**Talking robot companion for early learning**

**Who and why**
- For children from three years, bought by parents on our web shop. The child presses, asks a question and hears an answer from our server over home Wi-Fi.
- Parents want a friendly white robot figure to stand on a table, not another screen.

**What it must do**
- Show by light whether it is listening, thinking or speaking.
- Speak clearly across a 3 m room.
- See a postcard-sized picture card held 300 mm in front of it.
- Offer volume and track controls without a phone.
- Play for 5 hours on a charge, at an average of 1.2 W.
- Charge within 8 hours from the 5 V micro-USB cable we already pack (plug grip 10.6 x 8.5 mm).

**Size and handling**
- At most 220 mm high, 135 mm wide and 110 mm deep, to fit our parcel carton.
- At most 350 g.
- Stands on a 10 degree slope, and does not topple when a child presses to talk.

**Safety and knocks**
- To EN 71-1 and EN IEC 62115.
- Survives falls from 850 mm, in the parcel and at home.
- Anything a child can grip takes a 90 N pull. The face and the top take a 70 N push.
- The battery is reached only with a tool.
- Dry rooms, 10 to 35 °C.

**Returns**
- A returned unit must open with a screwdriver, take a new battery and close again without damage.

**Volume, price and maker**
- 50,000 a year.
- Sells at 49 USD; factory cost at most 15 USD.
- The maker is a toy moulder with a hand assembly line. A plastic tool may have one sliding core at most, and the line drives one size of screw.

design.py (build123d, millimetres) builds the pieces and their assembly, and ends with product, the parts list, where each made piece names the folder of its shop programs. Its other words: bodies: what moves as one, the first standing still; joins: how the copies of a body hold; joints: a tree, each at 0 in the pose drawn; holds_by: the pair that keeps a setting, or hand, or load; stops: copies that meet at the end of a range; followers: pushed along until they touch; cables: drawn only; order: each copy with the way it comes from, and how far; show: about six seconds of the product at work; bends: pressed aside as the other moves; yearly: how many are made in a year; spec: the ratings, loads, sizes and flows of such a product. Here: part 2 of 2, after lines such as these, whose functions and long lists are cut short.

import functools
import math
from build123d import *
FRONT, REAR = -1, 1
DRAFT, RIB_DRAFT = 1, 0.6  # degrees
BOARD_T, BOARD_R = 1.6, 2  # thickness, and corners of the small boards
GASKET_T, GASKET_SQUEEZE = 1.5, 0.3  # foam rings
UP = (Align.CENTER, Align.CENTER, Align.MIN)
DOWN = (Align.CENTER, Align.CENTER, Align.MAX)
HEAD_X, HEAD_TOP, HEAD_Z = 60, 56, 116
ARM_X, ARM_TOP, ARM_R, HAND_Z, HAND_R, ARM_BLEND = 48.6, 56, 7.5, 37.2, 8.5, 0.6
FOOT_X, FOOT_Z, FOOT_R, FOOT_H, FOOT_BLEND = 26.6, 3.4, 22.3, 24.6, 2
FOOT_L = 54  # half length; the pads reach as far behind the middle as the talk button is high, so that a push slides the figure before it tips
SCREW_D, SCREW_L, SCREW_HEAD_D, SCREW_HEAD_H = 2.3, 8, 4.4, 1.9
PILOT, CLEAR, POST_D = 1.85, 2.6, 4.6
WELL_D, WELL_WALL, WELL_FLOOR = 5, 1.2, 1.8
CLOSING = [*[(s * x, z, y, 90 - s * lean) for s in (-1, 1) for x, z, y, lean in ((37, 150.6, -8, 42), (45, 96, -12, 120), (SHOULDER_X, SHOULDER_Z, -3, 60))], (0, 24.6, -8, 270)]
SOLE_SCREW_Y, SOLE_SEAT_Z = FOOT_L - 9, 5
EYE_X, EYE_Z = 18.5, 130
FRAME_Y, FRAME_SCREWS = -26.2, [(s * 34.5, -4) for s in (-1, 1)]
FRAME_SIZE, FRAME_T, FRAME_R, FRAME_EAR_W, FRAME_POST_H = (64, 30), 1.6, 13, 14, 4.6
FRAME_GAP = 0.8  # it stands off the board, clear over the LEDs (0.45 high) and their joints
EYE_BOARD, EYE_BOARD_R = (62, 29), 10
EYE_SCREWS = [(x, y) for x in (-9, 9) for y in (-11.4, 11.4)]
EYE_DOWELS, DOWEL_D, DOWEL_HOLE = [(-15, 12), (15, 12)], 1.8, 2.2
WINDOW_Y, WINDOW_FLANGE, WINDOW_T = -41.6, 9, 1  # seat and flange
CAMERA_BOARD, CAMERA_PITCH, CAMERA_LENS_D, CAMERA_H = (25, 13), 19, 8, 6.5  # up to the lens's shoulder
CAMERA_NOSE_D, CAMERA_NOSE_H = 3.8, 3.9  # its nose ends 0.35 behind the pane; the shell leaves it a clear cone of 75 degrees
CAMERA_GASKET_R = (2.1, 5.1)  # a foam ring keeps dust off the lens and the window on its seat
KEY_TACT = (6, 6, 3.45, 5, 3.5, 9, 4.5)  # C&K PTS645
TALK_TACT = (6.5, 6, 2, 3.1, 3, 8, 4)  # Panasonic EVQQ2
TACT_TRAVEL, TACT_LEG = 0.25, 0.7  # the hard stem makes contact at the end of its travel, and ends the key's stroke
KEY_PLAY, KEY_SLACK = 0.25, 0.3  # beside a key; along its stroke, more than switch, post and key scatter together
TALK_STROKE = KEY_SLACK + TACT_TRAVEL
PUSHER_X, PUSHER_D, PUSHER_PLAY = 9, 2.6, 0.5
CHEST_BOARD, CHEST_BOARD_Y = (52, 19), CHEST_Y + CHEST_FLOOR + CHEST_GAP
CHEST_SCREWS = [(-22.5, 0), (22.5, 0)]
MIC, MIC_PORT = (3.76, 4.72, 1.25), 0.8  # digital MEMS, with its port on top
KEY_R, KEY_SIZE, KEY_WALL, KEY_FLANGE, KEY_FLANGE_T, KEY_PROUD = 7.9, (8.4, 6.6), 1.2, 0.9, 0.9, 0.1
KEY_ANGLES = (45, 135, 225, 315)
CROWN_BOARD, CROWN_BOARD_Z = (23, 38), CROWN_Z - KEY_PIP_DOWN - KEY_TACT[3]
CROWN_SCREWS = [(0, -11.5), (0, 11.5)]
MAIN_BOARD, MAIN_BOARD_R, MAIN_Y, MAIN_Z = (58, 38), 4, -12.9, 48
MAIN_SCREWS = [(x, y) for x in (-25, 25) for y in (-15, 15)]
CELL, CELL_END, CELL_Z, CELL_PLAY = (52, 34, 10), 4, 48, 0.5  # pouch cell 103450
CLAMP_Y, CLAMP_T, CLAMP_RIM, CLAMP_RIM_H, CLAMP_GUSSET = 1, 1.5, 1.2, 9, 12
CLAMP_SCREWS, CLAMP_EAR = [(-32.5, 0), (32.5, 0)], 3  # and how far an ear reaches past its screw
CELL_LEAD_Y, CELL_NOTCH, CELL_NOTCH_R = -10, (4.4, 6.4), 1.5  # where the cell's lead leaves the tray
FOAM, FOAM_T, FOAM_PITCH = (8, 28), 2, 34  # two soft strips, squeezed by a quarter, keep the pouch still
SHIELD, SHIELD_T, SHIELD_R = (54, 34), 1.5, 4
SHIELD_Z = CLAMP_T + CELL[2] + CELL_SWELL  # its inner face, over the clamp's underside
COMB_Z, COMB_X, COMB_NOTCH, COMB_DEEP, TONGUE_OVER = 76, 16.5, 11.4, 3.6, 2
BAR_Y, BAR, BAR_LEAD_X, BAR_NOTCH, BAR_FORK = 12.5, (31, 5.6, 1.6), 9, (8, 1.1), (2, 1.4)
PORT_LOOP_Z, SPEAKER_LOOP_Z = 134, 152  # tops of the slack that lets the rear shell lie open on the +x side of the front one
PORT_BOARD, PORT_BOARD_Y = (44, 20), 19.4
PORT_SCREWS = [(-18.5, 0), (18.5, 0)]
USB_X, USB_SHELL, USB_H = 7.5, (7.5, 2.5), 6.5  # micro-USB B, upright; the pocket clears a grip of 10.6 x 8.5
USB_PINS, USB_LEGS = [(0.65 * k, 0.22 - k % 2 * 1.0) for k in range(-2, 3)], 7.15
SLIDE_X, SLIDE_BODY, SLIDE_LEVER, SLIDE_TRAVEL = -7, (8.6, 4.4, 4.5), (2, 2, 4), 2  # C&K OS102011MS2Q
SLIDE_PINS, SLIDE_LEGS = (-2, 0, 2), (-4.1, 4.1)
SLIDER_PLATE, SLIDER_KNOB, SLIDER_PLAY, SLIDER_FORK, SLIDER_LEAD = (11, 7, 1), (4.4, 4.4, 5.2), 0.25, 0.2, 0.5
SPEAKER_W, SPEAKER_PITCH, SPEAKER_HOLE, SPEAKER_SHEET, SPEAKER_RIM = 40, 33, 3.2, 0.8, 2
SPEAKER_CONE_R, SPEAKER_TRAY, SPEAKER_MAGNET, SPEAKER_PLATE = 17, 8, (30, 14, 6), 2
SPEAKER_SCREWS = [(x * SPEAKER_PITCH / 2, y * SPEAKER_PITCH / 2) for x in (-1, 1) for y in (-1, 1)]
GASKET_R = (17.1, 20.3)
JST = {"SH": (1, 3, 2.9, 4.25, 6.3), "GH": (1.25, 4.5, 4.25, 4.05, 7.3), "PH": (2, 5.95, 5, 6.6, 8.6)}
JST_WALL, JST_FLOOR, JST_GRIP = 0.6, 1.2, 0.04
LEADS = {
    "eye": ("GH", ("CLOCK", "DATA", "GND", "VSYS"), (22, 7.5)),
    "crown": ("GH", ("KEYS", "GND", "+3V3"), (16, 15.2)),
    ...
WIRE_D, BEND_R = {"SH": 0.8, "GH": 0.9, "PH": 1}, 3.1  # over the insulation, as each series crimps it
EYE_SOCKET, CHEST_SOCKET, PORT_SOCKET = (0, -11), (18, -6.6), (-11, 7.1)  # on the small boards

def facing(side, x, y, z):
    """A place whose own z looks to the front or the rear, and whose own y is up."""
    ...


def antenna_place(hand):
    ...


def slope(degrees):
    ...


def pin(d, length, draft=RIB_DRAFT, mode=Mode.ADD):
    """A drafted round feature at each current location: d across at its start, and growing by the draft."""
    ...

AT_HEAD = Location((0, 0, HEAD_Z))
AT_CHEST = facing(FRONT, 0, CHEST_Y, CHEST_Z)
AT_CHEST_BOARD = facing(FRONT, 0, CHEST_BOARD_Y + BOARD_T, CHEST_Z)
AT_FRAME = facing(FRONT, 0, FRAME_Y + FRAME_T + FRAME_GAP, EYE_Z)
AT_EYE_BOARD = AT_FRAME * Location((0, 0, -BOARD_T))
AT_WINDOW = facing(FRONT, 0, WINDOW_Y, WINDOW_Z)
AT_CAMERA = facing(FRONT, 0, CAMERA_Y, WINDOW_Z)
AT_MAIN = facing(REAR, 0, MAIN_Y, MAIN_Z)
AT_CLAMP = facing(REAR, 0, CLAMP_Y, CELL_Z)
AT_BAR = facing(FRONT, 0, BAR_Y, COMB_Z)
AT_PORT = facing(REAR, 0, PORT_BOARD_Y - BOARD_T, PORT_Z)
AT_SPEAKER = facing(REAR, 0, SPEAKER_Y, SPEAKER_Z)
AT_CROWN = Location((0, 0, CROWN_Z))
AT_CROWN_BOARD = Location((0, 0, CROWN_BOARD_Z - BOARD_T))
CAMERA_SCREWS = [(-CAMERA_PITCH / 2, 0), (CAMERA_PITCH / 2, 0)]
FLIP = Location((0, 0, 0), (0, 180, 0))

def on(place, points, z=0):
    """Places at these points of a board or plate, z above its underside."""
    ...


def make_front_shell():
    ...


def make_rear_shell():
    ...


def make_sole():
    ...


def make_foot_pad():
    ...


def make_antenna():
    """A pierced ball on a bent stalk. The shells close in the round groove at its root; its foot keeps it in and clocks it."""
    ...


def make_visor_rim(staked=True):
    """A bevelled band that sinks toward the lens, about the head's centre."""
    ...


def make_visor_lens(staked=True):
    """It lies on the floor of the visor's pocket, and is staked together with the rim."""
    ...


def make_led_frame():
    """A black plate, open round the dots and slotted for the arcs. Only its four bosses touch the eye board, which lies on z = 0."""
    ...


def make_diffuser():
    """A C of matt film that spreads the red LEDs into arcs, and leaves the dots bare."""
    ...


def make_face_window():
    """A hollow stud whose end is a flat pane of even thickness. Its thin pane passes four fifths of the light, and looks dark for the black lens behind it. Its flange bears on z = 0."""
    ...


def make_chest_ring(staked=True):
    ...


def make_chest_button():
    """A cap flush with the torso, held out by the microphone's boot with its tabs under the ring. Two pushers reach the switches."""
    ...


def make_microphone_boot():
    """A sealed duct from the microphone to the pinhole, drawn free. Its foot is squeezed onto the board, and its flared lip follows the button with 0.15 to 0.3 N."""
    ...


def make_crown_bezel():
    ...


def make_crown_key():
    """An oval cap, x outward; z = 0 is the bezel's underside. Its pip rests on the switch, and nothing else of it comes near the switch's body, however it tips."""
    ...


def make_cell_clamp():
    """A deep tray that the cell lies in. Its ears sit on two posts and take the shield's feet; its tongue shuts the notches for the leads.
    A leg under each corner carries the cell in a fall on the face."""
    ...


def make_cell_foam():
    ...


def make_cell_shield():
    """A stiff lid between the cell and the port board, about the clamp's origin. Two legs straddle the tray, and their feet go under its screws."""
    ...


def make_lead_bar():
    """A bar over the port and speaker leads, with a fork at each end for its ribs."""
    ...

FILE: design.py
def foam_ring(inner, outer):
    with BuildPart() as gasket:
        with BuildSketch():
            Circle(outer)
            Circle(inner, mode=Mode.SUBTRACT)
        extrude(amount=GASKET_T)
    return gasket.part


def make_speaker_gasket():
    return foam_ring(*GASKET_R)


def make_camera_gasket():
    return foam_ring(*CAMERA_GASKET_R)


def make_power_slider():
    """A knob that sits over the switch's lever; its plate covers the slot and keeps it behind the panel. z = 0 is the top of the switch."""
    with BuildPart() as slider:
        with BuildSketch(Plane.XY.offset(SLIDER_PLAY)):
            RectangleRounded(*SLIDER_PLATE[:2], 1)
        extrude(amount=SLIDER_PLATE[2])
        for z, less in ((SLIDER_PLAY + SLIDER_PLATE[2], 0), (SLIDER_KNOB[2], 0.1)):
            with BuildSketch(Plane.XY.offset(z)):
                RectangleRounded(SLIDER_KNOB[0] - less, SLIDER_KNOB[1] - less, 0.8)
        loft()
        fillet(slider.edges().group_by(Axis.Z)[-1], 0.4)
        socket = [size + SLIDER_FORK for size in SLIDE_LEVER[:2]]
        Box(*socket, SLIDE_LEVER[2] + SLIDER_FORK, align=UP, mode=Mode.SUBTRACT)
        with BuildSketch(Plane.XY.offset(SLIDER_PLAY)):  # lead-in
            Rectangle(*[size + 2 * SLIDER_LEAD for size in socket])
        extrude(amount=SLIDER_LEAD + 0.1, taper=45, mode=Mode.SUBTRACT)
    return slider.part


# ---------------------------------------------------------------- bare boards, all

def board(size, corner, screws, leads=()):
    """A board with its screw holes, and holes (x, y, d) for dowels and for the leads of the parts that are pieces of their own."""
    with BuildPart() as part:
        with BuildSketch():
            RectangleRounded(*size, corner)
            with Locations(*screws):
                Circle(CLEAR / 2, mode=Mode.SUBTRACT)
            for x, y, d in leads:
                with Locations((x, y)):
                    Circle(d / 2, mode=Mode.SUBTRACT)
        extrude(amount=BOARD_T)
    return part.part


def make_main_board():
    return board(MAIN_BOARD, MAIN_BOARD_R, MAIN_SCREWS)


def make_eye_board():
    return board(EYE_BOARD, EYE_BOARD_R, EYE_SCREWS, [(x, y, DOWEL_HOLE) for x, y in EYE_DOWELS])


def make_crown_board():
    return board(CROWN_BOARD, BOARD_R, CROWN_SCREWS)


def make_chest_board():
    return board(CHEST_BOARD, BOARD_R, CHEST_SCREWS)


def make_port_board():
    switch = [(SLIDE_X + x, 0, 0.8) for x in SLIDE_PINS] + [(SLIDE_X + x, 0, 1.5) for x in SLIDE_LEGS]
    usb = [(USB_X + x, y, 0.44) for x, y in USB_PINS] + [(USB_X + s * USB_LEGS / 2, 0, 1.35) for s in (-1, 1)]
    return board(PORT_BOARD, BOARD_R, PORT_SCREWS, switch + usb)


# ---------------------------------------------------------------- bought parts

def make_screw():
    tip, r, head_r = 0.8 * SCREW_D, SCREW_D / 2, SCREW_HEAD_D / 2
    with BuildPart() as screw:
        with BuildSketch(Plane.XZ):
            Polygon((0, -SCREW_L), (0.25, -SCREW_L), (r, tip - SCREW_L), (r, 0), (head_r, 0), (head_r, 1.1), (1.45, SCREW_HEAD_H), (0, SCREW_HEAD_H), align=None)
        revolve(axis=Axis.Z)
        with Locations((0, 0, SCREW_HEAD_H)):  # cross recess
            for turn in (0, 90):
                Box(2.4, 0.5, 1.1, align=DOWN, rotation=(0, 0, turn), mode=Mode.SUBTRACT)
    return screw.part


def make_speaker_frame():
    a, b, t, (magnet, bore, high) = SPEAKER_CONE_R, SPEAKER_CONE_R - 0.5, SPEAKER_SHEET, SPEAKER_MAGNET
    with BuildPart() as frame:
        with BuildSketch(Plane.XZ):
            Polygon((0, -SPEAKER_TRAY), (b, -SPEAKER_TRAY), (a + 0.9, 0), (a + 0.9, t), (a, t), (b - 0.9, t - SPEAKER_TRAY), (0, t - SPEAKER_TRAY), align=None)
        revolve(axis=Axis.Z)
        with PolarLocations(a, 4):
            with Locations((0, 0, -SPEAKER_TRAY / 2)):
                Box(12, 15, SPEAKER_TRAY / 2, mode=Mode.SUBTRACT)
        with BuildSketch():
            RectangleRounded(SPEAKER_W, SPEAKER_W, (SPEAKER_W - SPEAKER_PITCH) / 2)
            Circle(a, mode=Mode.SUBTRACT)
            with Locations(*SPEAKER_SCREWS):
                Circle(SPEAKER_HOLE / 2, mode=Mode.SUBTRACT)
        extrude(amount=t)
        with Locations((0, 0, -SPEAKER_TRAY), (0, 0, -SPEAKER_TRAY - SPEAKER_PLATE - high)):
            Cylinder(magnet / 2 - 1, SPEAKER_PLATE, align=DOWN)
        with Locations((0, 0, -SPEAKER_TRAY)):
            Cylinder(bore / 2 - 2, 2 * SPEAKER_PLATE + high, align=DOWN)
    return frame.part


def make_speaker_magnet():
    magnet, bore, high = SPEAKER_MAGNET
    with BuildPart() as ring:
        with Locations((0, 0, -SPEAKER_TRAY - SPEAKER_PLATE)):
            Cylinder(magnet / 2, high, align=DOWN)
            Cylinder(bore / 2, high, align=DOWN, mode=Mode.SUBTRACT)
        chamfer(ring.edges().filter_by(GeomType.CIRCLE), 0.5)
    return ring.part


def make_speaker_cone():
    a, cap, low, roll = SPEAKER_CONE_R, 5.6, 2.5 - SPEAKER_TRAY, 3.2
    with BuildPart() as cone:
        with BuildSketch(Plane.XZ):
            with BuildLine():
                for z in (SPEAKER_SHEET, SPEAKER_SHEET + 0.4):
                    Line((a + 1.5, z), (a - 0.5, z))
                    ThreePointArc((a - 0.5, z), (a - 0.5 - roll / 2, z + 0.35 * roll), (a - 0.5 - roll, z))
                    Line((a - 0.5 - roll, z), (cap, low + z))
                    ThreePointArc((cap, low + z), (cap / 2, low + z + 0.26 * cap), (0, low + z + 0.35 * cap))
                for x, z in ((a + 1.5, SPEAKER_SHEET), (0, low + 0.35 * cap + SPEAKER_SHEET)):
                    Line((x, z), (x, z + 0.4))
            make_face()
        revolve(axis=Axis.Z)
        with BuildSketch(Plane.XY.offset(SPEAKER_SHEET)):  # the card ring that holds the edge down
            Circle(SPEAKER_W / 2 - 0.5)
            Circle(a + 0.5, mode=Mode.SUBTRACT)
        extrude(amount=SPEAKER_RIM - SPEAKER_SHEET)
    return cone.part


def make_speaker_terminals():
    inner = SPEAKER_MAGNET[0] / 2 - 0.9
    with BuildPart() as terminals:
        with Locations((0, -inner, -SPEAKER_TRAY)):
            Box(10, 2.8, 1, align=(Align.CENTER, Align.MAX, Align.MAX))
        with Locations((-3, -inner, -SPEAKER_TRAY - 1), (3, -inner, -SPEAKER_TRAY - 1)):
            Box(2.4, 3.6, 0.5, align=(Align.CENTER, Align.MAX, Align.MAX))
    return terminals.part


def make_cell():
    with BuildPart() as cell:
        with Locations((CELL_END / 2, 0, 0)):
            Box(CELL[0] - CELL_END, *CELL[1:], align=UP)
        fillet(cell.edges().filter_by(Axis.X), 3)
    return cell.part


def make_cell_protection():
    with BuildPart() as tape:
        with Locations(((CELL_END - CELL[0]) / 2, 0, CELL[2] / 2)):
            Box(CELL_END, CELL[1] - 1.5, CELL[2] - 2)
        fillet(tape.edges().filter_by(Axis.Y), 1.2)
    return tape.part


def make_camera_board():
    with BuildPart() as camera:
        with BuildSketch():
            RectangleRounded(*CAMERA_BOARD, 1.5)
            with Locations(*CAMERA_SCREWS):
                Circle(CLEAR / 2, mode=Mode.SUBTRACT)
        extrude(amount=-BOARD_T)
        with Locations((0, 1.5, -BOARD_T)):  # its JPEG chip
            Box(7, 7, 1, align=DOWN)
    return camera.part


def make_camera_lens():
    with BuildPart() as lens:
        Box(CAMERA_LENS_D + 1, CAMERA_LENS_D + 1, 3, align=UP)
        Cylinder(CAMERA_LENS_D / 2, CAMERA_H, align=UP)
        with Locations((0, 0, CAMERA_H)):
            pin(CAMERA_NOSE_D, CAMERA_NOSE_H, -2 * DRAFT)
        with Locations((0, 0, CAMERA_H + CAMERA_NOSE_H)):
            Cone(0.5, 1.1, 0.4, align=DOWN, mode=Mode.SUBTRACT)
    return lens.part


def make_microphone():
    with BuildPart() as can:
        Box(*MIC, align=UP)
        with Locations((0, 0, MIC[2])):
            Hole(MIC_PORT / 2, 0.4)
    return can.part


def make_tact_switch(tact):
    long, wide, high, _, stem, span, pitch = tact
    side = long / 2
    with BuildPart() as body:
        Box(long, wide, high, align=UP)
        with Locations((0, 0, high)):
            Cylinder(stem / 2 + 0.1, TACT_TRAVEL + 0.8, align=DOWN, mode=Mode.SUBTRACT)
        for y in (-pitch / 2, pitch / 2):
            with BuildSketch(Plane.XZ.offset(y)):
                Polygon((side - 0.3, 1.3), (side - 0.3, 1), (side + 0.2, 1), (side + 0.2, 0), (span / 2, 0), (span / 2, 0.3), (side + 0.5, 0.3), (side + 0.5, 1.3), align=None)
                mirror(about=Plane.YZ)
            extrude(amount=TACT_LEG / 2, both=True)
    return body.part


def make_tact_button(tact):
    _, _, body, high, stem, _, _ = tact
    with BuildPart() as button:
        with Locations((0, 0, high)):
            Cylinder(stem / 2, high - body + 0.8, align=DOWN)
        chamfer(button.edges().group_by(Axis.Z)[-1], 0.15)
    return button.part


def make_slide_switch():
    with BuildPart() as body:
        Box(*SLIDE_BODY, align=UP)
        with Locations((0, 0, SLIDE_BODY[2])):
            Box(SLIDE_LEVER[0] + SLIDE_TRAVEL + 0.2, SLIDE_LEVER[1] + 0.2, 2, mode=Mode.SUBTRACT)
        with Locations(*[(x, 0) for x in SLIDE_PINS]):
            Box(0.6, 0.4, 3.2, align=DOWN)
        with Locations(*[(x, 0) for x in SLIDE_LEGS]):
            Box(0.3, 1.1, 3, align=DOWN)
    return body.part


def make_slide_lever():
    with BuildPart() as lever:
        with Locations((-SLIDE_TRAVEL / 2, 0, SLIDE_BODY[2] + SLIDE_LEVER[2])):
            Box(*SLIDE_LEVER[:2], SLIDE_LEVER[2] + 0.95, align=DOWN)
    return lever.part


def make_usb_socket():
    wide, deep = USB_SHELL
    with BuildPart() as socket:
        with BuildSketch() as shell:
            Rectangle(wide, deep)
            chamfer(shell.vertices().group_by(Axis.Y)[0], 0.9)
        extrude(amount=USB_H)
        with BuildSketch(Plane.XY.offset(USB_H)) as mouth:  # micro-USB B: 6.9 x 1.85, with its tongue
            Rectangle(6.9, 1.85)
            chamfer(mouth.vertices().group_by(Axis.Y)[0], 0.75)
            with Locations((0, 0.3)):
                Rectangle(5, 0.6, mode=Mode.SUBTRACT)
        extrude(amount=-3.5, mode=Mode.SUBTRACT)
        with Locations(*USB_PINS):
            Box(0.25, 0.2, 2, align=DOWN)
        with Locations((-USB_LEGS / 2, 0), (USB_LEGS / 2, 0)):
            Box(0.3, 0.7, 2.2, align=DOWN)
    return socket.part


def make_socket(lead, side_entry=False):
    """A surface-mount JST socket about the middle of its body. Its mouth looks up, or toward -y."""
    series, nets, _ = LEADS[lead]
    pitch, ends, deep, high, _ = JST[series]
    with BuildPart() as socket:
        Box((len(nets) - 1) * pitch + ends, *((high, deep) if side_entry else (deep, high)), align=UP)
        with Locations(plug_seat(lead, side_entry)):
            add(plug_nose(lead), mode=Mode.SUBTRACT)
        with Locations((0, high / 2 if side_entry else -deep / 2, 0)):
            with GridLocations(pitch, 0, len(nets), 1):
                Box(0.25, 1.6, 0.2, align=UP)
    return socket.part


def plug_seat(lead, side_entry=False):
    """Where the plug's end lies in its socket."""
    _, _, deep, high, _ = JST[LEADS[lead][0]]
    return Location((0, high / 2 - JST_FLOOR, deep / 2), (90, 0, 0)) if side_entry else Location((0, 0, JST_FLOOR))


def plug_nose(lead, grip=0):
    """The part of a plug that enters the socket, keyed by two cut corners."""
    series, nets, _ = LEADS[lead]
    pitch, ends, deep, high, _ = JST[series]
    with BuildPart() as nose:
        with BuildSketch() as section:
            Rectangle((len(nets) - 1) * pitch + ends - 3 * JST_WALL + grip, deep - 2 * JST_WALL + grip)
            chamfer(section.vertices().group_by(Axis.Y)[-1], JST_WALL)
        extrude(amount=high - JST_FLOOR)
    return nose.part


def make_plug(lead):
    series, nets, _ = LEADS[lead]
    pitch, ends, deep, high, mated = JST[series]
    with BuildPart() as plug:
        add(plug_nose(lead, JST_GRIP))
        with Locations((0, 0, high - JST_FLOOR)):
            Box((len(nets) - 1) * pitch + ends - 2 * JST_WALL, deep - JST_WALL, mated - high, align=UP)
    return plug.part


# ---------------------------------------------------------------- where the small parts stand

def top(place, x=0, y=0, turn=0):
    """A place on the parts side of a board."""
    return place * Location((x, y, BOARD_T), (0, 0, turn))


CROWN_KEYS = [Rotation(0, 0, a) * Location((KEY_R, 0, 0)) for a in KEY_ANGLES]
KEY_SWITCHES = [top(AT_CROWN_BOARD, k.position.X, k.position.Y) for k in CROWN_KEYS]
TALK_SWITCHES = [top(AT_CHEST_BOARD, x, 0, 90) for x in (-PUSHER_X, PUSHER_X)]
AT_SLIDER = top(AT_PORT, SLIDE_X - SLIDE_TRAVEL / 2) * Location((0, 0, SLIDE_BODY[2]))  # switched on
AT_CELL = AT_CLAMP * Location((0, 0, CLAMP_T))
SOCKETS = {lead: top(AT_MAIN, *at) for lead, (_, _, at) in LEADS.items()}
FAR_SOCKETS = {"eye": AT_EYE_BOARD * Location(EYE_SOCKET, 180) * FLIP, "crown": AT_CROWN_BOARD * FLIP, "chest": top(AT_CHEST_BOARD, *CHEST_SOCKET), "port": top(AT_PORT, *PORT_SOCKET, 180)}
SIDE_ENTRY = ("chest", "port")


def plugs(lead):
    """The plug at the main board, and the one at the small board if the lead has two."""
    return [SOCKETS[lead] * plug_seat(lead)] + ([FAR_SOCKETS[lead] * plug_seat(lead, lead in SIDE_ENTRY)] if lead in FAR_SOCKETS else [])


SCREWS = {
    "eye board": [p * FLIP for p in on(AT_EYE_BOARD, EYE_SCREWS)],
    "frame": [p * FLIP for p in on(AT_FRAME, FRAME_SCREWS, FRAME_GAP)],
    "camera": [p * FLIP for p in on(AT_CAMERA, CAMERA_SCREWS, -BOARD_T)],
    "chest board": [p * FLIP for p in on(AT_CHEST_BOARD, CHEST_SCREWS)],
    "main board": on(AT_MAIN, MAIN_SCREWS, BOARD_T),
    "crown board": [p * FLIP for p in on(AT_CROWN_BOARD, CROWN_SCREWS)],
    "speaker": [p * FLIP for p in on(AT_SPEAKER, SPEAKER_SCREWS)],
    "port board": [p * FLIP for p in on(AT_PORT, PORT_SCREWS)],
    "bar": on(AT_BAR, [(0, 0)], BAR[2]),
    "clamp": on(AT_CLAMP, CLAMP_SCREWS, CLAMP_T + SHIELD_T),
    "closing": [facing(REAR, x, y + WELL_FLOOR, z) for x, z, y, _ in CLOSING],
    "soles": [Location((hand * FOOT_X, side * SOLE_SCREW_Y, SOLE_SEAT_Z - WELL_FLOOR)) * FLIP for hand in (-1, 1) for side in (FRONT, REAR)],
}

if __name__ == "__main__":
    sole, pad, antenna, film, key, foam, screw = make_sole(), make_foot_pad(), make_antenna(), make_diffuser(), make_crown_key(), make_cell_foam(), make_screw()
    key_switch, key_stem, talk_switch, talk_stem = make_tact_switch(KEY_TACT), make_tact_button(KEY_TACT), make_tact_switch(TALK_TACT), make_tact_button(TALK_TACT)
    socket, plug = {lead: make_socket(lead) for lead in LEADS}, {lead: make_plug(lead) for lead in LEADS}
    assembly = Compound(children=[
        Location() * make_front_shell(),  # Front shell-1
        Location() * make_rear_shell(),  # Rear shell-1
        *[Location((hand * FOOT_X, 0, 0)) * sole for hand in (-1, 1)],  # Sole
        *[Location((hand * FOOT_X, 0, 0)) * pad for hand in (-1, 1)],  # Foot pad
        *[antenna_place(hand) * antenna for hand in (-1, 1)],  # Antenna
        AT_HEAD * make_visor_rim(),  # Visor rim-1
        AT_HEAD * make_visor_lens(),  # Visor lens-1
        AT_FRAME * make_led_frame(),  # LED frame-1
        *[AT_FRAME * Location((hand * EYE_X, 0, FRAME_GAP + FRAME_T), 90 - 90 * hand) * film for hand in (-1, 1)],  # Diffuser
        AT_EYE_BOARD * make_eye_board(),  # Eye board-1
        AT_WINDOW * make_face_window(),  # Face window-1
        AT_WINDOW * Location((0, 0, -WINDOW_T - GASKET_T)) * make_camera_gasket(),  # Camera gasket-1
        AT_CAMERA * make_camera_board(),  # Camera board-1
        AT_CAMERA * make_camera_lens(),  # Camera lens-1
        AT_CHEST * make_chest_ring(),  # Chest ring-1
        AT_CHEST * make_chest_button(),  # Chest button-1
        AT_CHEST_BOARD * make_chest_board(),  # Chest board-1
        top(AT_CHEST_BOARD) * make_microphone(),  # Microphone-1
        top(AT_CHEST_BOARD) * make_microphone_boot(),  # Microphone boot-1
        AT_CROWN * make_crown_bezel(),  # Crown bezel-1
        *[AT_CROWN * place * key for place in CROWN_KEYS],  # Crown key
        AT_CROWN_BOARD * make_crown_board(),  # Crown board-1
        *[place * key_switch for place in KEY_SWITCHES],  # Key switch
        *[place * key_stem for place in KEY_SWITCHES],  # Key switch button
        *[place * talk_switch for place in TALK_SWITCHES],  # Talk switch
        *[place * talk_stem for place in TALK_SWITCHES],  # Talk switch button
        AT_MAIN * make_main_board(),  # Main board-1
        AT_SPEAKER * make_speaker_frame(),  # Speaker frame-1
        AT_SPEAKER * make_speaker_magnet(),  # Speaker magnet-1
        AT_SPEAKER * make_speaker_cone(),  # Speaker cone-1
        AT_SPEAKER * make_speaker_terminals(),  # Speaker terminals-1
        AT_SPEAKER * Location((0, 0, SPEAKER_RIM)) * make_speaker_gasket(),  # Speaker gasket-1
        AT_PORT * make_port_board(),  # Port board-1
        top(AT_PORT, USB_X) * make_usb_socket(),  # USB socket-1
        top(AT_PORT, SLIDE_X) * make_slide_switch(),  # Slide switch-1
        top(AT_PORT, SLIDE_X) * make_slide_lever(),  # Slide switch lever-1
        AT_SLIDER * make_power_slider(),  # Power slider-1
        AT_CLAMP * make_cell_clamp(),  # Cell clamp-1
        *[AT_CLAMP * Location(((CELL_END + s * FOAM_PITCH) / 2, 0, SHIELD_Z - FOAM_T)) * foam for s in (-1, 1)],  # Cell foam
        AT_CLAMP * make_cell_shield(),  # Cell shield-1
        AT_BAR * make_lead_bar(),  # Lead bar-1
        AT_CELL * make_cell(),  # Cell-1
        AT_CELL * make_cell_protection(),  # Cell protection-1
        *[place * socket["eye"] for place in (SOCKETS["eye"], FAR_SOCKETS["eye"])],  # Eye socket
        *[place * socket["crown"] for place in (SOCKETS["crown"], FAR_SOCKETS["crown"])],  # Crown socket
        SOCKETS["camera"] * socket["camera"],  # Camera socket-1
        SOCKETS["port"] * socket["port"],  # Port socket-1
        SOCKETS["chest"] * socket["chest"],  # Chest socket-1
        SOCKETS["speaker"] * socket["speaker"],  # Speaker socket-1
        SOCKETS["cell"] * socket["cell"],  # Cell socket-1
        FAR_SOCKETS["port"] * make_socket("port", True),  # Port side socket-1
        FAR_SOCKETS["chest"] * make_socket("chest", True),  # Chest side socket-1
        *[place * plug["eye"] for place in plugs("eye")],  # Eye plug
        *[place * plug["crown"] for place in plugs("crown")],  # Crown plug
        *[place * plug["camera"] for place in plugs("camera")],  # Camera plug
        *[place * plug["port"] for place in plugs("port")],  # Port plug
        *[place * plug["chest"] for place in plugs("chest")],  # Chest plug
        *[place * plug["speaker"] for place in plugs("speaker")],  # Speaker plug
        *[place * plug["cell"] for place in plugs("cell")],  # Cell plug
        *[place * screw for places in SCREWS.values() for place in places],  # Screw
    ])


# ---------------------------------------------------------------- the product

def made(name, material, finish, **more):
    return {name: {"folder": name.lower().replace(" ", "_"), "material": material, "finish": finish, **more}}


def bought(name, what, material, finish, grams, **more):
    return {name: {"bought": what, "material": material, "finish": finish, "grams": grams, **more}}


def copies(name, count):
    return [f"{name}-{k + 1}" for k in range(count)]


def screws(group):
    names = [name for name, places in SCREWS.items() for _ in places]
    return [f"Screw-{k + 1}" for k, name in enumerate(names) if name == group]


def put(what, way, travel=15):
    return {"put": [what] if isinstance(what, str) else what, "from": way, "travel": travel}


def first(*what):
    return {"put": list(what)}


def spot(place, *point):
    return (place * Location(point)).position


def wires(lead, way, rise=BEND_R + 0.05, fall=BEND_R + 0.05, end=None, end_pitch=None):
    """The wires of a lead, side by side: they rise from the plug on the main board, bend round the corners of way,
    and fall into their other plug, or onto end (a place whose z is the way out)."""
    series, nets, _ = LEADS[lead]
    pitch, length = JST[series][0], JST[series][4] - JST_FLOOR
    start, stop = map(Plane, ([p * Location((0, 0, length)) for p in plugs(lead)] + [end])[:2])
    corners = [start.origin, start.origin + start.z_dir * rise, *map(Vector, way), stop.origin + stop.z_dir * fall, stop.origin]
    path = [(start.origin, start.z_dir, pitch)]
    for a, b, c in zip(corners, corners[1:], corners[2:]):
        before, after = (b - a).normalized(), (c - b).normalized()
        turn = before.get_angle(after)
        cut = max(BEND_R * slope(turn / 2), BEND_R / 2)
        middle = b + (after - before).normalized() * cut * slope(turn / 4)
        path += [(b - before * cut, before, pitch), (middle, (before + after).normalized(), pitch), (b + after * cut, after, pitch)]
    path.append((stop.origin, -stop.z_dir, end_pitch or pitch))
    return [{"d": WIRE_D[series], "finish": f"{WIRE_COLOURS[net]} plastic", "through": [["body", list(at + start.x_dir * (k - (len(nets) - 1) / 2) * step), list(heading)] for at, heading, step in path]}
            for k, net in enumerate(nets)]


WHITE = "#f4f4f2 plastic"
WIRE_COLOURS = {net: colour for colour, nets in {"red": "CELL VBAT VBUS VSYS +3V3 SPK_P", "black": "GND SPK_N", "yellow": "NTC DATA MIC_DATA", "green": "CLOCK MIC_CLOCK CAM_RX", "white": "KEYS TALK ON CAM_TX"}.items() for net in nets.split()}
TO_FRONT, TO_REAR, ABOVE, BELOW = [0, -1, 0], [0, 1, 0], [0, 0, 1], [0, 0, -1]
SPEAKER = "full-range loudspeaker 40 x 40 x 18, 4 ohm, 3 W"
POUCH = "lithium pouch cell 103450, 3.7 V, 2 Ah, 10 x 34 x 52, with protection board and 10k NTC thermistor"
CAMERA = "serial JPEG camera module, 0.3 megapixels, 60 degree pinhole lens with a 3.8 nose, 3.3 V 60 mA"
KEY_SWITCH = f"tactile switch PTS645, 6 x 6 x 5, surface mount, {TACT_TRAVEL} mm travel, 1.6 N"
TALK_SWITCH = f"tactile switch EVQQ2, 6.5 x 6 x 3.1, surface mount, {TACT_TRAVEL} mm travel, 0.5 N"  # both, with the boot, take 1.3 N; the robot stands up to 3.4
SLIDE_SWITCH = "slide switch SPDT OS102011MS2Q, 8.6 x 4.4, 2 mm travel, lever 2 x 2 x 4"
LEAD_Y, OVER_Y, BAR_LEAD_Y = CLAMP_Y - 1.85, CLAMP_Y - 0.6, BAR_Y + BAR_NOTCH[1] / 2  # leads under the cell clamp, those that cross over them, and those under the bar
KEYS = ("volume up", "volume down", "previous", "next")
LAST_LEADS = ("port", "speaker", "cell")  # plugged in while the halves lie open side by side, the cell last
MAIN_SOCKETS = [f"{lead.title()} socket-1" for lead in LEADS]
FAR_SOCKET_COPIES = {"eye": "Eye socket-2", "crown": "Crown socket-2", "chest": "Chest side socket-1", "port": "Port side socket-1"}

product = {
    "name": "Children's early-education companion robot (talking toy)",
    "yearly": 50000,
    "pieces": {
        **made("Front shell", "ABS", WHITE), **made("Rear shell", "ABS", WHITE), **made("Sole", "ABS", WHITE),
        **made("Foot pad", "rubber EPDM", "#e0e0e0 rubber"), **made("Antenna", "silicone", WHITE),
        **made("Visor rim", "ABS", "silver paint", set=True), **made("Visor lens", "PC", "smoked black plastic", set=True),
        **made("LED frame", "ABS", "black plastic"), **made("Diffuser", "PET", "matt clear plastic"), **made("Face window", "PC", "smoked dark grey plastic"),
        **made("Chest ring", "ABS", "silver paint", set=True), **made("Chest button", "ABS", WHITE), **made("Microphone boot", "silicone", "black rubber"),
        **made("Crown bezel", "ABS", WHITE), **made("Crown key", "ABS", WHITE), **made("Power slider", "ABS", WHITE),
        **made("Cell clamp", "ABS", WHITE), **made("Cell foam", "foam", "black foam"), **made("Cell shield", "ABS", WHITE), **made("Lead bar", "ABS", WHITE),
        **made("Speaker gasket", "foam", "black foam"), **made("Camera gasket", "foam", "black foam"),
        **{k: v for name in ("Main", "Eye", "Crown", "Chest", "Port") for k, v in made(f"{name} board", "FR4", "black" if name == "Eye" else "green").items()},
        "Screw": {"bought": f"TAPPING {SCREW_D}x{SCREW_L}"},
        **bought("Speaker frame", SPEAKER, "zinc steel", "zinc steel", 27), **bought("Speaker magnet", SPEAKER, "hard ferrite", "black ferrite", 16),
        **bought("Speaker cone", SPEAKER, "paper", "black paper", 0.8, flexible=True), **bought("Speaker terminals", SPEAKER, "tinned brass on fibre board", "tin", 0.38),
        **bought("Cell", POUCH, "cell in aluminium foil", "aluminium", 34.4), **bought("Cell protection", POUCH, "polyimide tape over a board", "yellow", 1),
        **bought("Camera board", CAMERA, "glass epoxy board", "green", 1.2), **bought("Camera lens", CAMERA, "pc", "black plastic", 0.7),
        **bought("Microphone", "digital MEMS microphone MP45DT02, PDM, top port, 4.72 x 3.76 x 1.25, 3.3 V", "glass epoxy board", "black plastic", 0.04),
        **bought("Key switch", KEY_SWITCH, "pa6", "black plastic", 0.25), **bought("Key switch button", KEY_SWITCH, "pa6", "black plastic", 0.03),
        **bought("Talk switch", TALK_SWITCH, "pa6", "black plastic", 0.14), **bought("Talk switch button", TALK_SWITCH, "pa6", "grey plastic", 0.03),
        **bought("Slide switch", SLIDE_SWITCH, "zinc steel", "zinc steel", 0.37), **bought("Slide switch lever", SLIDE_SWITCH, "pom", "black plastic", 0.04),
        **bought("USB socket", "micro-USB B socket, upright, through-hole, 5 V 1.8 A", "tinned brass", "tin", 0.4),
        **{k: v for lead, (series, nets, _) in LEADS.items() for part in ("socket", "plug", *(["side socket"] if lead in SIDE_ENTRY else []))
           for k, v in bought(f"{lead.title()} {part}", f"JST {series} {part}, {len(nets)} ways, {2 if series == 'PH' else 1} A", "pa6", "#e9e2cc plastic", round(0.04 * (len(nets) + 2), 2)).items()},
    },

    "bodies": {
        "body": ["Front shell-1", "Rear shell-1"],
        "talk button": ["Chest button-1"],
        **{f"talk contact {k}": [f"Talk switch button-{k}"] for k in (1, 2)},
        **{f"{name} key": [f"Crown key-{k}"] for k, name in enumerate(KEYS, 1)},
        **{f"{name} contact": [f"Key switch button-{k}"] for k, name in enumerate(KEYS, 1)},
        "slider": ["Power slider-1", "Slide switch lever-1"],  # the knob sits over the lever with a little play, and is not fixed to it
    },
    "joins": [
        ["Visor rim-1", "Front shell-1", "stake"], ["Visor lens-1", "Front shell-1", "stake"], ["Chest ring-1", "Front shell-1", "stake"],
        *[[f"Foot pad-{k}", f"Sole-{k}", "glue"] for k in (1, 2)],
        *[[film, "LED frame-1", "glue"] for film in copies("Diffuser", 2)],
        ["Speaker gasket-1", "Rear shell-1", "glue"], ["Camera gasket-1", "Face window-1", "glue"], *[[strip, "Cell shield-1", "glue"] for strip in copies("Cell foam", 2)],
        *[[part, "Main board-1", "solder"] for part in MAIN_SOCKETS],
        *[[part, f"{lead.title()} board-1", "solder"] for lead, part in FAR_SOCKET_COPIES.items()],
        *[[part, "Crown board-1", "solder"] for part in copies("Key switch", 4)],
        *[[part, "Chest board-1", "solder"] for part in ("Microphone-1", *copies("Talk switch", 2))],
        *[[part, "Port board-1", "solder"] for part in ("USB socket-1", "Slide switch-1")],
        *[[f"{lead.title()} plug-1", f"{lead.title()} socket-1", "press"] for lead in LEADS],
        *[[f"{lead.title()} plug-2", part, "press"] for lead, part in FAR_SOCKET_COPIES.items()],
    ],
    "joints": [
        {"name": "talk", "type": "slide", "on": "body", "moves": "talk button", "at": list(AT_CHEST.position), "axis": TO_REAR, "range": [0, TALK_STROKE]},
        *[{"name": f"talk switch {k}", "type": "slide", "on": "body", "moves": f"talk contact {k}", "at": list(spot(place, 0, 0, TALK_TACT[3])), "axis": TO_REAR, "range": [0, TACT_TRAVEL]} for k, place in enumerate(TALK_SWITCHES, 1)],
        *[{"name": name, "type": "slide", "on": "body", "moves": f"{name} key", "at": list((AT_CROWN * place).position), "axis": BELOW, "range": [-KEY_SLACK, TACT_TRAVEL]} for name, place in zip(KEYS, CROWN_KEYS)],
        *[{"name": f"{name} switch", "type": "slide", "on": "body", "moves": f"{name} contact", "at": list(spot(place, 0, 0, KEY_TACT[3])), "axis": BELOW, "range": [0, TACT_TRAVEL]} for name, place in zip(KEYS, KEY_SWITCHES)],
        {"name": "power", "type": "slide", "on": "body", "moves": "slider", "at": list(AT_SLIDER.position), "axis": [-1, 0, 0], "range": [0, SLIDE_TRAVEL], "holds_by": ["Slide switch lever-1", "Slide switch-1"]},
    ],
    "followers": [
        *[{"joint": f"talk switch {k}", "between": [f"Talk switch button-{k}", "Chest button-1"], "toward": -1} for k in (1, 2)],
        *[{"joint": f"{name} switch", "between": [f"Key switch button-{k}", f"Crown key-{k}"], "toward": -1} for k, name in enumerate(KEYS, 1)],
    ],
    "stops": [
        {"joint": "talk", "at": TALK_STROKE, "between": ["Chest button-1", "Talk switch button-1"]},
        {"joint": "talk", "at": 0, "between": ["Chest button-1", "Chest ring-1"]},
        *[{"joint": name, "at": at, "between": [f"Crown key-{k}", other]} for k, name in enumerate(KEYS, 1) for at, other in ((TACT_TRAVEL, f"Key switch button-{k}"), (-KEY_SLACK, "Crown bezel-1"))],
    ],
    "bends": [["Microphone boot-1", "Chest button-1"]],
    # Rails: VBUS 5 V 1 A, from the USB socket: 0.4 A to the charger on the port board, the rest through the port lead to the main board.
    # VBAT 3.7 V, 1.4 A at peaks: the cell behind its fuse, charged through the port lead. On the cable a transistor parts it from the load,
    # which a diode then feeds from VBUS, so that the charger sees the cell alone: full in 5 to 6 h, switched on or off.
    # VSYS, 3.4 to 4.5 V, is either of them behind the power transistor, which the slide switch turns on through the port lead; it feeds the amplifier and the eyes.
    # 3.3 V 0.5 A, from the regulator, feeds the Wi-Fi module, the camera, the crown keys and the microphone.
    # Speaker: class-D amplifier, speaker lead. Eyes: scanning driver on the eye board, two-wire bus in the eye lead. Camera: UART in the camera lead.
    # Crown keys: resistor ladder on one ADC input, crown lead. Talk switches and microphone: one input and the PDM port, chest lead.
    # The cell's thermistor reaches the charger through the cell lead and the port lead.
    "cables": [
        *wires("eye", [(-19.2, LEAD_Y, 71), (-19.2, LEAD_Y, 82), (0, -11, 109)]),
        *wires("crown", [(-13.3, LEAD_Y, 72), (-13.3, LEAD_Y, 84), (0, 0, 130)]),
        *wires("camera", [(COMB_X, LEAD_Y - 1, 72), (COMB_X, LEAD_Y - 1, 81), (3, -19, 91)], fall=5, end=AT_CAMERA * Location((0, -4.8, -BOARD_T)) * FLIP),
        *wires("chest", [(16.5, LEAD_Y, 26.3)], fall=7.8),
        # The two leads to the rear shell are held in both halves of the neck; the slack between stands up in the empty middle of the head
        *wires("port", [(COMB_X, LEAD_Y, 69), (COMB_X, LEAD_Y, PORT_LOOP_Z), (COMB_X - 2, 8, PORT_LOOP_Z), (COMB_X - 2, 8, 108), (BAR_LEAD_X, BAR_LEAD_Y, 84), (BAR_LEAD_X, BAR_LEAD_Y, 71.5)], fall=12),
        *wires("speaker", [(-24, OVER_Y, 58), (-COMB_X, OVER_Y, 71), (-COMB_X, OVER_Y, SPEAKER_LOOP_Z), (-COMB_X + 2, 7, SPEAKER_LOOP_Z), (-BAR_LEAD_X, 6.5, 69.8), (-BAR_LEAD_X, BAR_LEAD_Y, 69.8), (-BAR_LEAD_X, BAR_LEAD_Y, 84)],
               rise=4.4, fall=7, end=AT_SPEAKER * Location((0, -17.7, -SPEAKER_TRAY - 1.25), (90, 0, 0)), end_pitch=6),
        # The cell's slack lies shut in under its tray
        *wires("cell", [(-10, OVER_Y, 42.5), (-10, -6.3, 41), (6, -6.3, 38.5), (13, OVER_Y, 38), (29.2, OVER_Y, 38)], end=AT_CELL * Location((-CELL[0] / 2, CELL_LEAD_Y, CELL[2] / 2), (0, -90, 0))),
    ],
    "order": [
        first("Front shell-1"),
        put("Visor rim-1", TO_FRONT, 30), put("Visor lens-1", TO_FRONT, 30), put("Chest button-1", TO_FRONT), put("Chest ring-1", TO_FRONT),
        # From here on both shells lie open side up, and each part rests in its place until its screws are in
        {"group": "eyes", "steps": [first("Eye board-1"), put("Eye socket-2", TO_REAR), put("LED frame-1", TO_FRONT), put(copies("Diffuser", 2), TO_FRONT), put(screws("eye board"), TO_REAR)]},
        put("@eyes", TO_REAR, 45), put(screws("frame"), TO_REAR, 40),
        put("Face window-1", TO_REAR, 55), put("Camera gasket-1", TO_REAR, 55), put(["Camera board-1", "Camera lens-1"], TO_REAR, 50), put(screws("camera"), TO_REAR, 45),
        {"group": "chest keys", "steps": [first("Chest board-1"), *[put([f"Talk switch-{k}", f"Talk switch button-{k}"], TO_FRONT) for k in (1, 2)],
                                          put(["Chest side socket-1", "Microphone-1"], TO_FRONT), put("Chest plug-2", BELOW)]},
        put("Microphone boot-1", TO_REAR, 40), put("@chest keys", TO_REAR, 35), put(screws("chest board"), TO_REAR, 30),
        {"group": "main", "steps": [first("Main board-1"), put(MAIN_SOCKETS, TO_REAR)]},
        put("@main", TO_REAR, 25), put(screws("main board"), TO_REAR, 25),
        {"group": "key board", "steps": [first("Crown board-1"), *[put([f"Key switch-{k}", f"Key switch button-{k}"], ABOVE) for k in range(1, 5)], put("Crown socket-2", BELOW)]},
        {"group": "crown", "steps": [first("Crown bezel-1"), put(copies("Crown key", 4), BELOW), put("@key board", BELOW), put(screws("crown board"), BELOW), put("Crown plug-2", BELOW)]},
        put("@crown", TO_REAR, 30), put(copies("Antenna", 2), TO_REAR, 20),
        put(["Eye plug-2", *[f"{lead.title()} plug-1" for lead in LEADS if lead not in LAST_LEADS]], TO_REAR, 25),
        {"group": "port", "steps": [first("Port board-1"), put(["USB socket-1", "Port side socket-1"], TO_REAR), put(["Slide switch-1", "Slide switch lever-1"], TO_REAR), put("Port plug-2", ABOVE)]},
        {"group": "shield", "steps": [first("Cell shield-1"), put(copies("Cell foam", 2), TO_FRONT)]},
        {"group": "back", "steps": [first("Rear shell-1"), put("Speaker gasket-1", TO_FRONT, 50), put(["Speaker frame-1", "Speaker magnet-1", "Speaker cone-1", "Speaker terminals-1"], TO_FRONT, 50), put(screws("speaker"), TO_FRONT, 50),
                                    put("Power slider-1", TO_FRONT, 40), put("@port", TO_FRONT, 40), put(screws("port board"), TO_FRONT, 35), put("Lead bar-1", TO_FRONT, 25), put(screws("bar"), TO_FRONT, 25)]},
        *[put(f"{lead.title()} plug-1", TO_REAR, 25) for lead in LAST_LEADS],
        put("Cell clamp-1", TO_REAR), put(["Cell-1", "Cell protection-1"], TO_REAR), put("@shield", TO_REAR, 20), put(screws("clamp"), TO_REAR, 25),
        put("@back", TO_REAR, 40), put(screws("closing"), TO_REAR, 55),
        put(copies("Sole", 2), BELOW), put(screws("soles"), BELOW), put(copies("Foot pad", 2), BELOW),
    ],
    "show": [
        {"move": {"power": SLIDE_TRAVEL}, "seconds": 0.4}, {"move": {"power": 0}, "seconds": 0.5}, {"light": True, "seconds": 0.8},
        {"move": {"talk": TALK_STROKE}, "seconds": 0.4}, {"light": True, "seconds": 1}, {"move": {"talk": 0}, "seconds": 0.3},
        *[{"move": {name: at}, "seconds": 0.3} for name in KEYS for at in (TACT_TRAVEL, 0)],
    ],
    "spec": {"size": [2 * HEAD_X, 2 * FOOT_L, 200], "grams": 345, "volts": 3.7, "watts": 1.2, "run_hours": 5, "use": "toy", "drop_mm": 850,
             "loads": [*[{"on": name, "newtons": 90, "way": ABOVE} for name in copies("Antenna", 2)],
                       {"on": "Front shell-1", "newtons": 90, "way": [1, 0, 0], "at": [ARM_X, -HAND_R, HAND_Z]},
                       {"on": "Crown bezel-1", "newtons": 70, "way": BELOW}, {"on": "Visor lens-1", "newtons": 70, "way": TO_REAR}]},
}
